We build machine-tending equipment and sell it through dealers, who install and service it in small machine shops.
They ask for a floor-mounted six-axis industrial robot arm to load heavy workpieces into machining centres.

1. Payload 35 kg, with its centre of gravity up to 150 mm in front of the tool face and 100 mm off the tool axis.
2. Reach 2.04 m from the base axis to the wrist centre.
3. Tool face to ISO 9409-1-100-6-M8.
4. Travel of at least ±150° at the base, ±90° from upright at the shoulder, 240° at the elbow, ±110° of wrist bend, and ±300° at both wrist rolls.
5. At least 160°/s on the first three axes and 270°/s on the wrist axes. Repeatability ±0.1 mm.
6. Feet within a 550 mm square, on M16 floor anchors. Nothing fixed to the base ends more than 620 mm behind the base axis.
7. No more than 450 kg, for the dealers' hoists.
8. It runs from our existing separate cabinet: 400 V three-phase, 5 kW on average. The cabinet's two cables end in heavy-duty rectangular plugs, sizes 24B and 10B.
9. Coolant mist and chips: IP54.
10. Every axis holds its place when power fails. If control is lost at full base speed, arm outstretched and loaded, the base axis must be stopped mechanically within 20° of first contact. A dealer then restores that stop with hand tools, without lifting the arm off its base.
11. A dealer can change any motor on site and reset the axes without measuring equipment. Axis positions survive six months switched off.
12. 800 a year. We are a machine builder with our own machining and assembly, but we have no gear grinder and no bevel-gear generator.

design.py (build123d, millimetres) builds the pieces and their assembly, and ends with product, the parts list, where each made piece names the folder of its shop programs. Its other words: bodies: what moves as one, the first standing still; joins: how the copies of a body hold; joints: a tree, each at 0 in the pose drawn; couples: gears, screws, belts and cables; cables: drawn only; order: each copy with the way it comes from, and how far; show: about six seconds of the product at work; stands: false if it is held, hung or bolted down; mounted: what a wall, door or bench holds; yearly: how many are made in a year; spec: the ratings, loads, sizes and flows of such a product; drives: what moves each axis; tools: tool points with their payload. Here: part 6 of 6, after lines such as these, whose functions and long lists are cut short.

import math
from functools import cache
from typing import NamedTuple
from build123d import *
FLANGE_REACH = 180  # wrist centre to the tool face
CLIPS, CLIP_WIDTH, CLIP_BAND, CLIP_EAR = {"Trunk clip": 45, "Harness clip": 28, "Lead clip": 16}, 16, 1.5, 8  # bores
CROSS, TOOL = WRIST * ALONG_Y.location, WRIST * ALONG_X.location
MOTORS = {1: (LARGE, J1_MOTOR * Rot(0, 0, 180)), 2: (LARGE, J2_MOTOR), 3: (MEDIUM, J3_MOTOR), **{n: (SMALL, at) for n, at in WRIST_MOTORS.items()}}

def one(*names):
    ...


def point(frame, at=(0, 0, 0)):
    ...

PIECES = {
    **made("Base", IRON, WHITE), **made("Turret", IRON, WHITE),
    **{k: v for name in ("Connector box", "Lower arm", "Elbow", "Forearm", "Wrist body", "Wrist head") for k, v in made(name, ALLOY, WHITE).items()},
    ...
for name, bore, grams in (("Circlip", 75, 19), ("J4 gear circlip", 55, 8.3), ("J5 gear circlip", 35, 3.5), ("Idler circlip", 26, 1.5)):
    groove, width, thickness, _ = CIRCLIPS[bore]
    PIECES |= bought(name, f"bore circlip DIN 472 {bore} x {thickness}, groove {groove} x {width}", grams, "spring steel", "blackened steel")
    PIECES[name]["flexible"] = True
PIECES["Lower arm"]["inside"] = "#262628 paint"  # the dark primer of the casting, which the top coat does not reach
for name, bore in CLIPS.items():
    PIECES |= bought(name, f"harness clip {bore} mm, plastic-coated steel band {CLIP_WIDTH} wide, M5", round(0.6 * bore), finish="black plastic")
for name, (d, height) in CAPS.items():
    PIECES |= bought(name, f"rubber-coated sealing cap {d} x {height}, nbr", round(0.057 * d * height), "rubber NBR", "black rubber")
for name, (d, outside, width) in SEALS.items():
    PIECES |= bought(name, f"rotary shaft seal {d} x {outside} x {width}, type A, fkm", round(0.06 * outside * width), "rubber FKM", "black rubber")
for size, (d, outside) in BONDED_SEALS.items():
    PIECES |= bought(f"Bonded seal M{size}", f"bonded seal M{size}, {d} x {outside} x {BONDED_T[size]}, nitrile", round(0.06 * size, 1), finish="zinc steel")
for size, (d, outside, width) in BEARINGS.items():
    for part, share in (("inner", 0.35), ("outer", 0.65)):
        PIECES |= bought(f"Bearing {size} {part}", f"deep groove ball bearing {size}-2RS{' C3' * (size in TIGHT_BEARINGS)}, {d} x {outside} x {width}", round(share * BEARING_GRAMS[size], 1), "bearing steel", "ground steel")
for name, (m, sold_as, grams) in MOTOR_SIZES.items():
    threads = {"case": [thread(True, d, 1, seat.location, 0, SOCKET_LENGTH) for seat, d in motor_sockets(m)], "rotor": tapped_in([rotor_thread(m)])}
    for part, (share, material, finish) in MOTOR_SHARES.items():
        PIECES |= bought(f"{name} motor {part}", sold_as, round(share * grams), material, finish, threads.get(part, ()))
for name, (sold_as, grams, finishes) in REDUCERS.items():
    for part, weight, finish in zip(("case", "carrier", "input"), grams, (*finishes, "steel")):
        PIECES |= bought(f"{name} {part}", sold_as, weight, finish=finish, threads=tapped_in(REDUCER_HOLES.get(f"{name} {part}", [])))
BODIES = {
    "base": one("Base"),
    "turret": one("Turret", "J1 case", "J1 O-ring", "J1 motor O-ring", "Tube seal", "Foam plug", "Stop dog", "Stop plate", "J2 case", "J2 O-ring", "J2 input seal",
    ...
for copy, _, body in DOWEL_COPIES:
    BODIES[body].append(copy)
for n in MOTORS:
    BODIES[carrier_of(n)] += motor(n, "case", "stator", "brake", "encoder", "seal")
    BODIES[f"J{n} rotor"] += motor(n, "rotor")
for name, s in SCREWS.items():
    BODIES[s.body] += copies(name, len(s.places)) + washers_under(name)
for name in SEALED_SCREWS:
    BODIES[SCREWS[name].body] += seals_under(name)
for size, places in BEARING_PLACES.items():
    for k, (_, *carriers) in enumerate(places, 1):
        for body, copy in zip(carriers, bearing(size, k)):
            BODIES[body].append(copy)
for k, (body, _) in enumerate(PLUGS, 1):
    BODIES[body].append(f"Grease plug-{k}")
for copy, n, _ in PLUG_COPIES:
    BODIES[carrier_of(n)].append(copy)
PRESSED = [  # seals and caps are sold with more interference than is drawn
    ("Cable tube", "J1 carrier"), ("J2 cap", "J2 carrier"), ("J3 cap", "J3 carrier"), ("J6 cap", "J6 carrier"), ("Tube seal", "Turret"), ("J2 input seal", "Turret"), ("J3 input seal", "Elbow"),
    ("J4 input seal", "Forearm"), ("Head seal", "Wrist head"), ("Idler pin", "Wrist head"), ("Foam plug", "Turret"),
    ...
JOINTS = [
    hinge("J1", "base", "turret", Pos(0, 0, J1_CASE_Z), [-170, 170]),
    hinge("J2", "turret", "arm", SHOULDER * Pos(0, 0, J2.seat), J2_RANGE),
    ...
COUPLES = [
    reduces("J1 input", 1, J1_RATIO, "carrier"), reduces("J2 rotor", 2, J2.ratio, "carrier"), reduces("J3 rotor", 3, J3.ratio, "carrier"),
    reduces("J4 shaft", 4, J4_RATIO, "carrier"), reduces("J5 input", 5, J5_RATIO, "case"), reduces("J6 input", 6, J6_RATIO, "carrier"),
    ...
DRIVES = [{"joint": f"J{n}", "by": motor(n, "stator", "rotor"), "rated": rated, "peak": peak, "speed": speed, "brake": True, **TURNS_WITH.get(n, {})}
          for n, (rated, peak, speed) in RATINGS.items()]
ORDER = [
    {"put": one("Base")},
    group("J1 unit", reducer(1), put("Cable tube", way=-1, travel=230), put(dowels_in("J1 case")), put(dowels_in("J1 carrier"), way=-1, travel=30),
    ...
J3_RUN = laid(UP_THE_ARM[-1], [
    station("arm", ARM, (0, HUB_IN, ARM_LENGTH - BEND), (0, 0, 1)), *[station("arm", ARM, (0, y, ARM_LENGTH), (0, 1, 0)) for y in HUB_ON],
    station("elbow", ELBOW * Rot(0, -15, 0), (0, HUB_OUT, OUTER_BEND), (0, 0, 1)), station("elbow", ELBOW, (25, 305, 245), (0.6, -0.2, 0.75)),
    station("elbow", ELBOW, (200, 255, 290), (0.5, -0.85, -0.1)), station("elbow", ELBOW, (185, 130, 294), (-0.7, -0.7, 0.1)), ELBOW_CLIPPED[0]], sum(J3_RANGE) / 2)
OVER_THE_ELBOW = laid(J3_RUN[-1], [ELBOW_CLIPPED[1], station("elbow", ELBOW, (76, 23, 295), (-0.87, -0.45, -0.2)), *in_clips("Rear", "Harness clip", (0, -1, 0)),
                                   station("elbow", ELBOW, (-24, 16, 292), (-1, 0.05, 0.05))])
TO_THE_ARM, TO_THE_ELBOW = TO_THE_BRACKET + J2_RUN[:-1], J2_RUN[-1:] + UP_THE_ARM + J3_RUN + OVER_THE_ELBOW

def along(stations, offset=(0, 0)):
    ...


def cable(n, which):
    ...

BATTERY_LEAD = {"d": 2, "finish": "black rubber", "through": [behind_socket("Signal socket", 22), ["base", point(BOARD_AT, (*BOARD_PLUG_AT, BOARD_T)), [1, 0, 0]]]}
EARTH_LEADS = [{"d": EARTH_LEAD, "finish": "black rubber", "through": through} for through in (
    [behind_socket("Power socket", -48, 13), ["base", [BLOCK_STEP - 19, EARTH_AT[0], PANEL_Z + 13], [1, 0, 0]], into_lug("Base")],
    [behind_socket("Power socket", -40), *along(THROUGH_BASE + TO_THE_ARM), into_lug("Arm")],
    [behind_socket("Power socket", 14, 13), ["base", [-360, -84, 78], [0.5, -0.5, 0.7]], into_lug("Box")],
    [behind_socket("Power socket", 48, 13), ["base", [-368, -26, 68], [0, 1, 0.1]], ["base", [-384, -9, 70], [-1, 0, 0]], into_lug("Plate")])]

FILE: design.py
SLEEVES = [{"d": CLIPS["Harness clip"], "finish": "black rubber", "through": along(stations)}  # braided sleeves guard the bundle where it hangs outside
           for stations in (TO_THE_ARM[1:-1], (J3_RUN + OVER_THE_ELBOW)[1:-1])]

product = {
    "name": "Six-axis industrial robot arm, 35 kg",
    "yearly": 800,
    "pieces": PIECES,
    "bodies": BODIES,
    "joins": [[*one(a, b), "press"] for a, b in PRESSED],
    "joints": JOINTS,
    "couples": COUPLES,
    "drives": DRIVES,
    "tools": [{"on": "Tool flange-1", "at": point(TOOL, (0, 0, FLANGE_REACH)), "payload_kg": 35}],
    # Rails, all from the cabinet, which holds the six drives and the two-channel stop circuit that cuts them and the brake rail:
    #   motor phases, 400 V, by the power socket: J1 and J2 18 A (36 A peak, 4 x 2.5 mm2), J3 7.5 A (17 A peak, 4 x 1.5 mm2), J4 to J6 3 A (9 A peak, 4 x 1 mm2);
    #   brakes, 24 V, by the power socket and two cores of each motor's power cable: J1 and J2 1.3 A, J3 0.9 A, J4 to J6 0.5 A;
    #   encoders, 5 V 0.15 A each, with a data pair and the motor's thermal protector to their drive, by the signal socket and each motor's encoder cable;
    #   earth, 4 mm2, from the power socket to a screw of its own in base, box, connector plate and lower arm, and by each motor's earth core to turret and elbow;
    #   encoder back-up, 3.6 V 0.6 mA, from the battery board by its lead to the signal socket, bridged there onto the six encoder cables.
    "cables": [*[cable(n, which) for n in MOTORS for which in (0, 1)], BATTERY_LEAD, *EARTH_LEADS, *SLEEVES],
    "order": ORDER,
    "show": [
        {"move": {"J1": -50, "J2": 70, "J3": 5, "J5": 55}, "seconds": 1.4},
        {"move": {"J2": 86, "J3": 8, "J5": 45, "J6": 90}, "seconds": 0.7},
        {"move": {"J2": 45, "J3": 15, "J5": 70}, "seconds": 0.7},
        {"move": {"J1": 125, "J4": 180, "J5": -60, "J6": -180}, "seconds": 1.6},
        {"move": {"J2": 80, "J3": 0, "J5": -45}, "seconds": 0.8},
        {"move": {"J1": 0, "J2": 0, "J3": 0, "J4": 0, "J5": 0, "J6": 0}, "seconds": 1.6}],
    "stands": False,
    "mounted": ["Base-1"],
    "spec": {"grams": 400000, "volts": 400, "watts": 5000, "ip": 54, "mates": [["Tool flange-1", "PCD 100"]]},
}
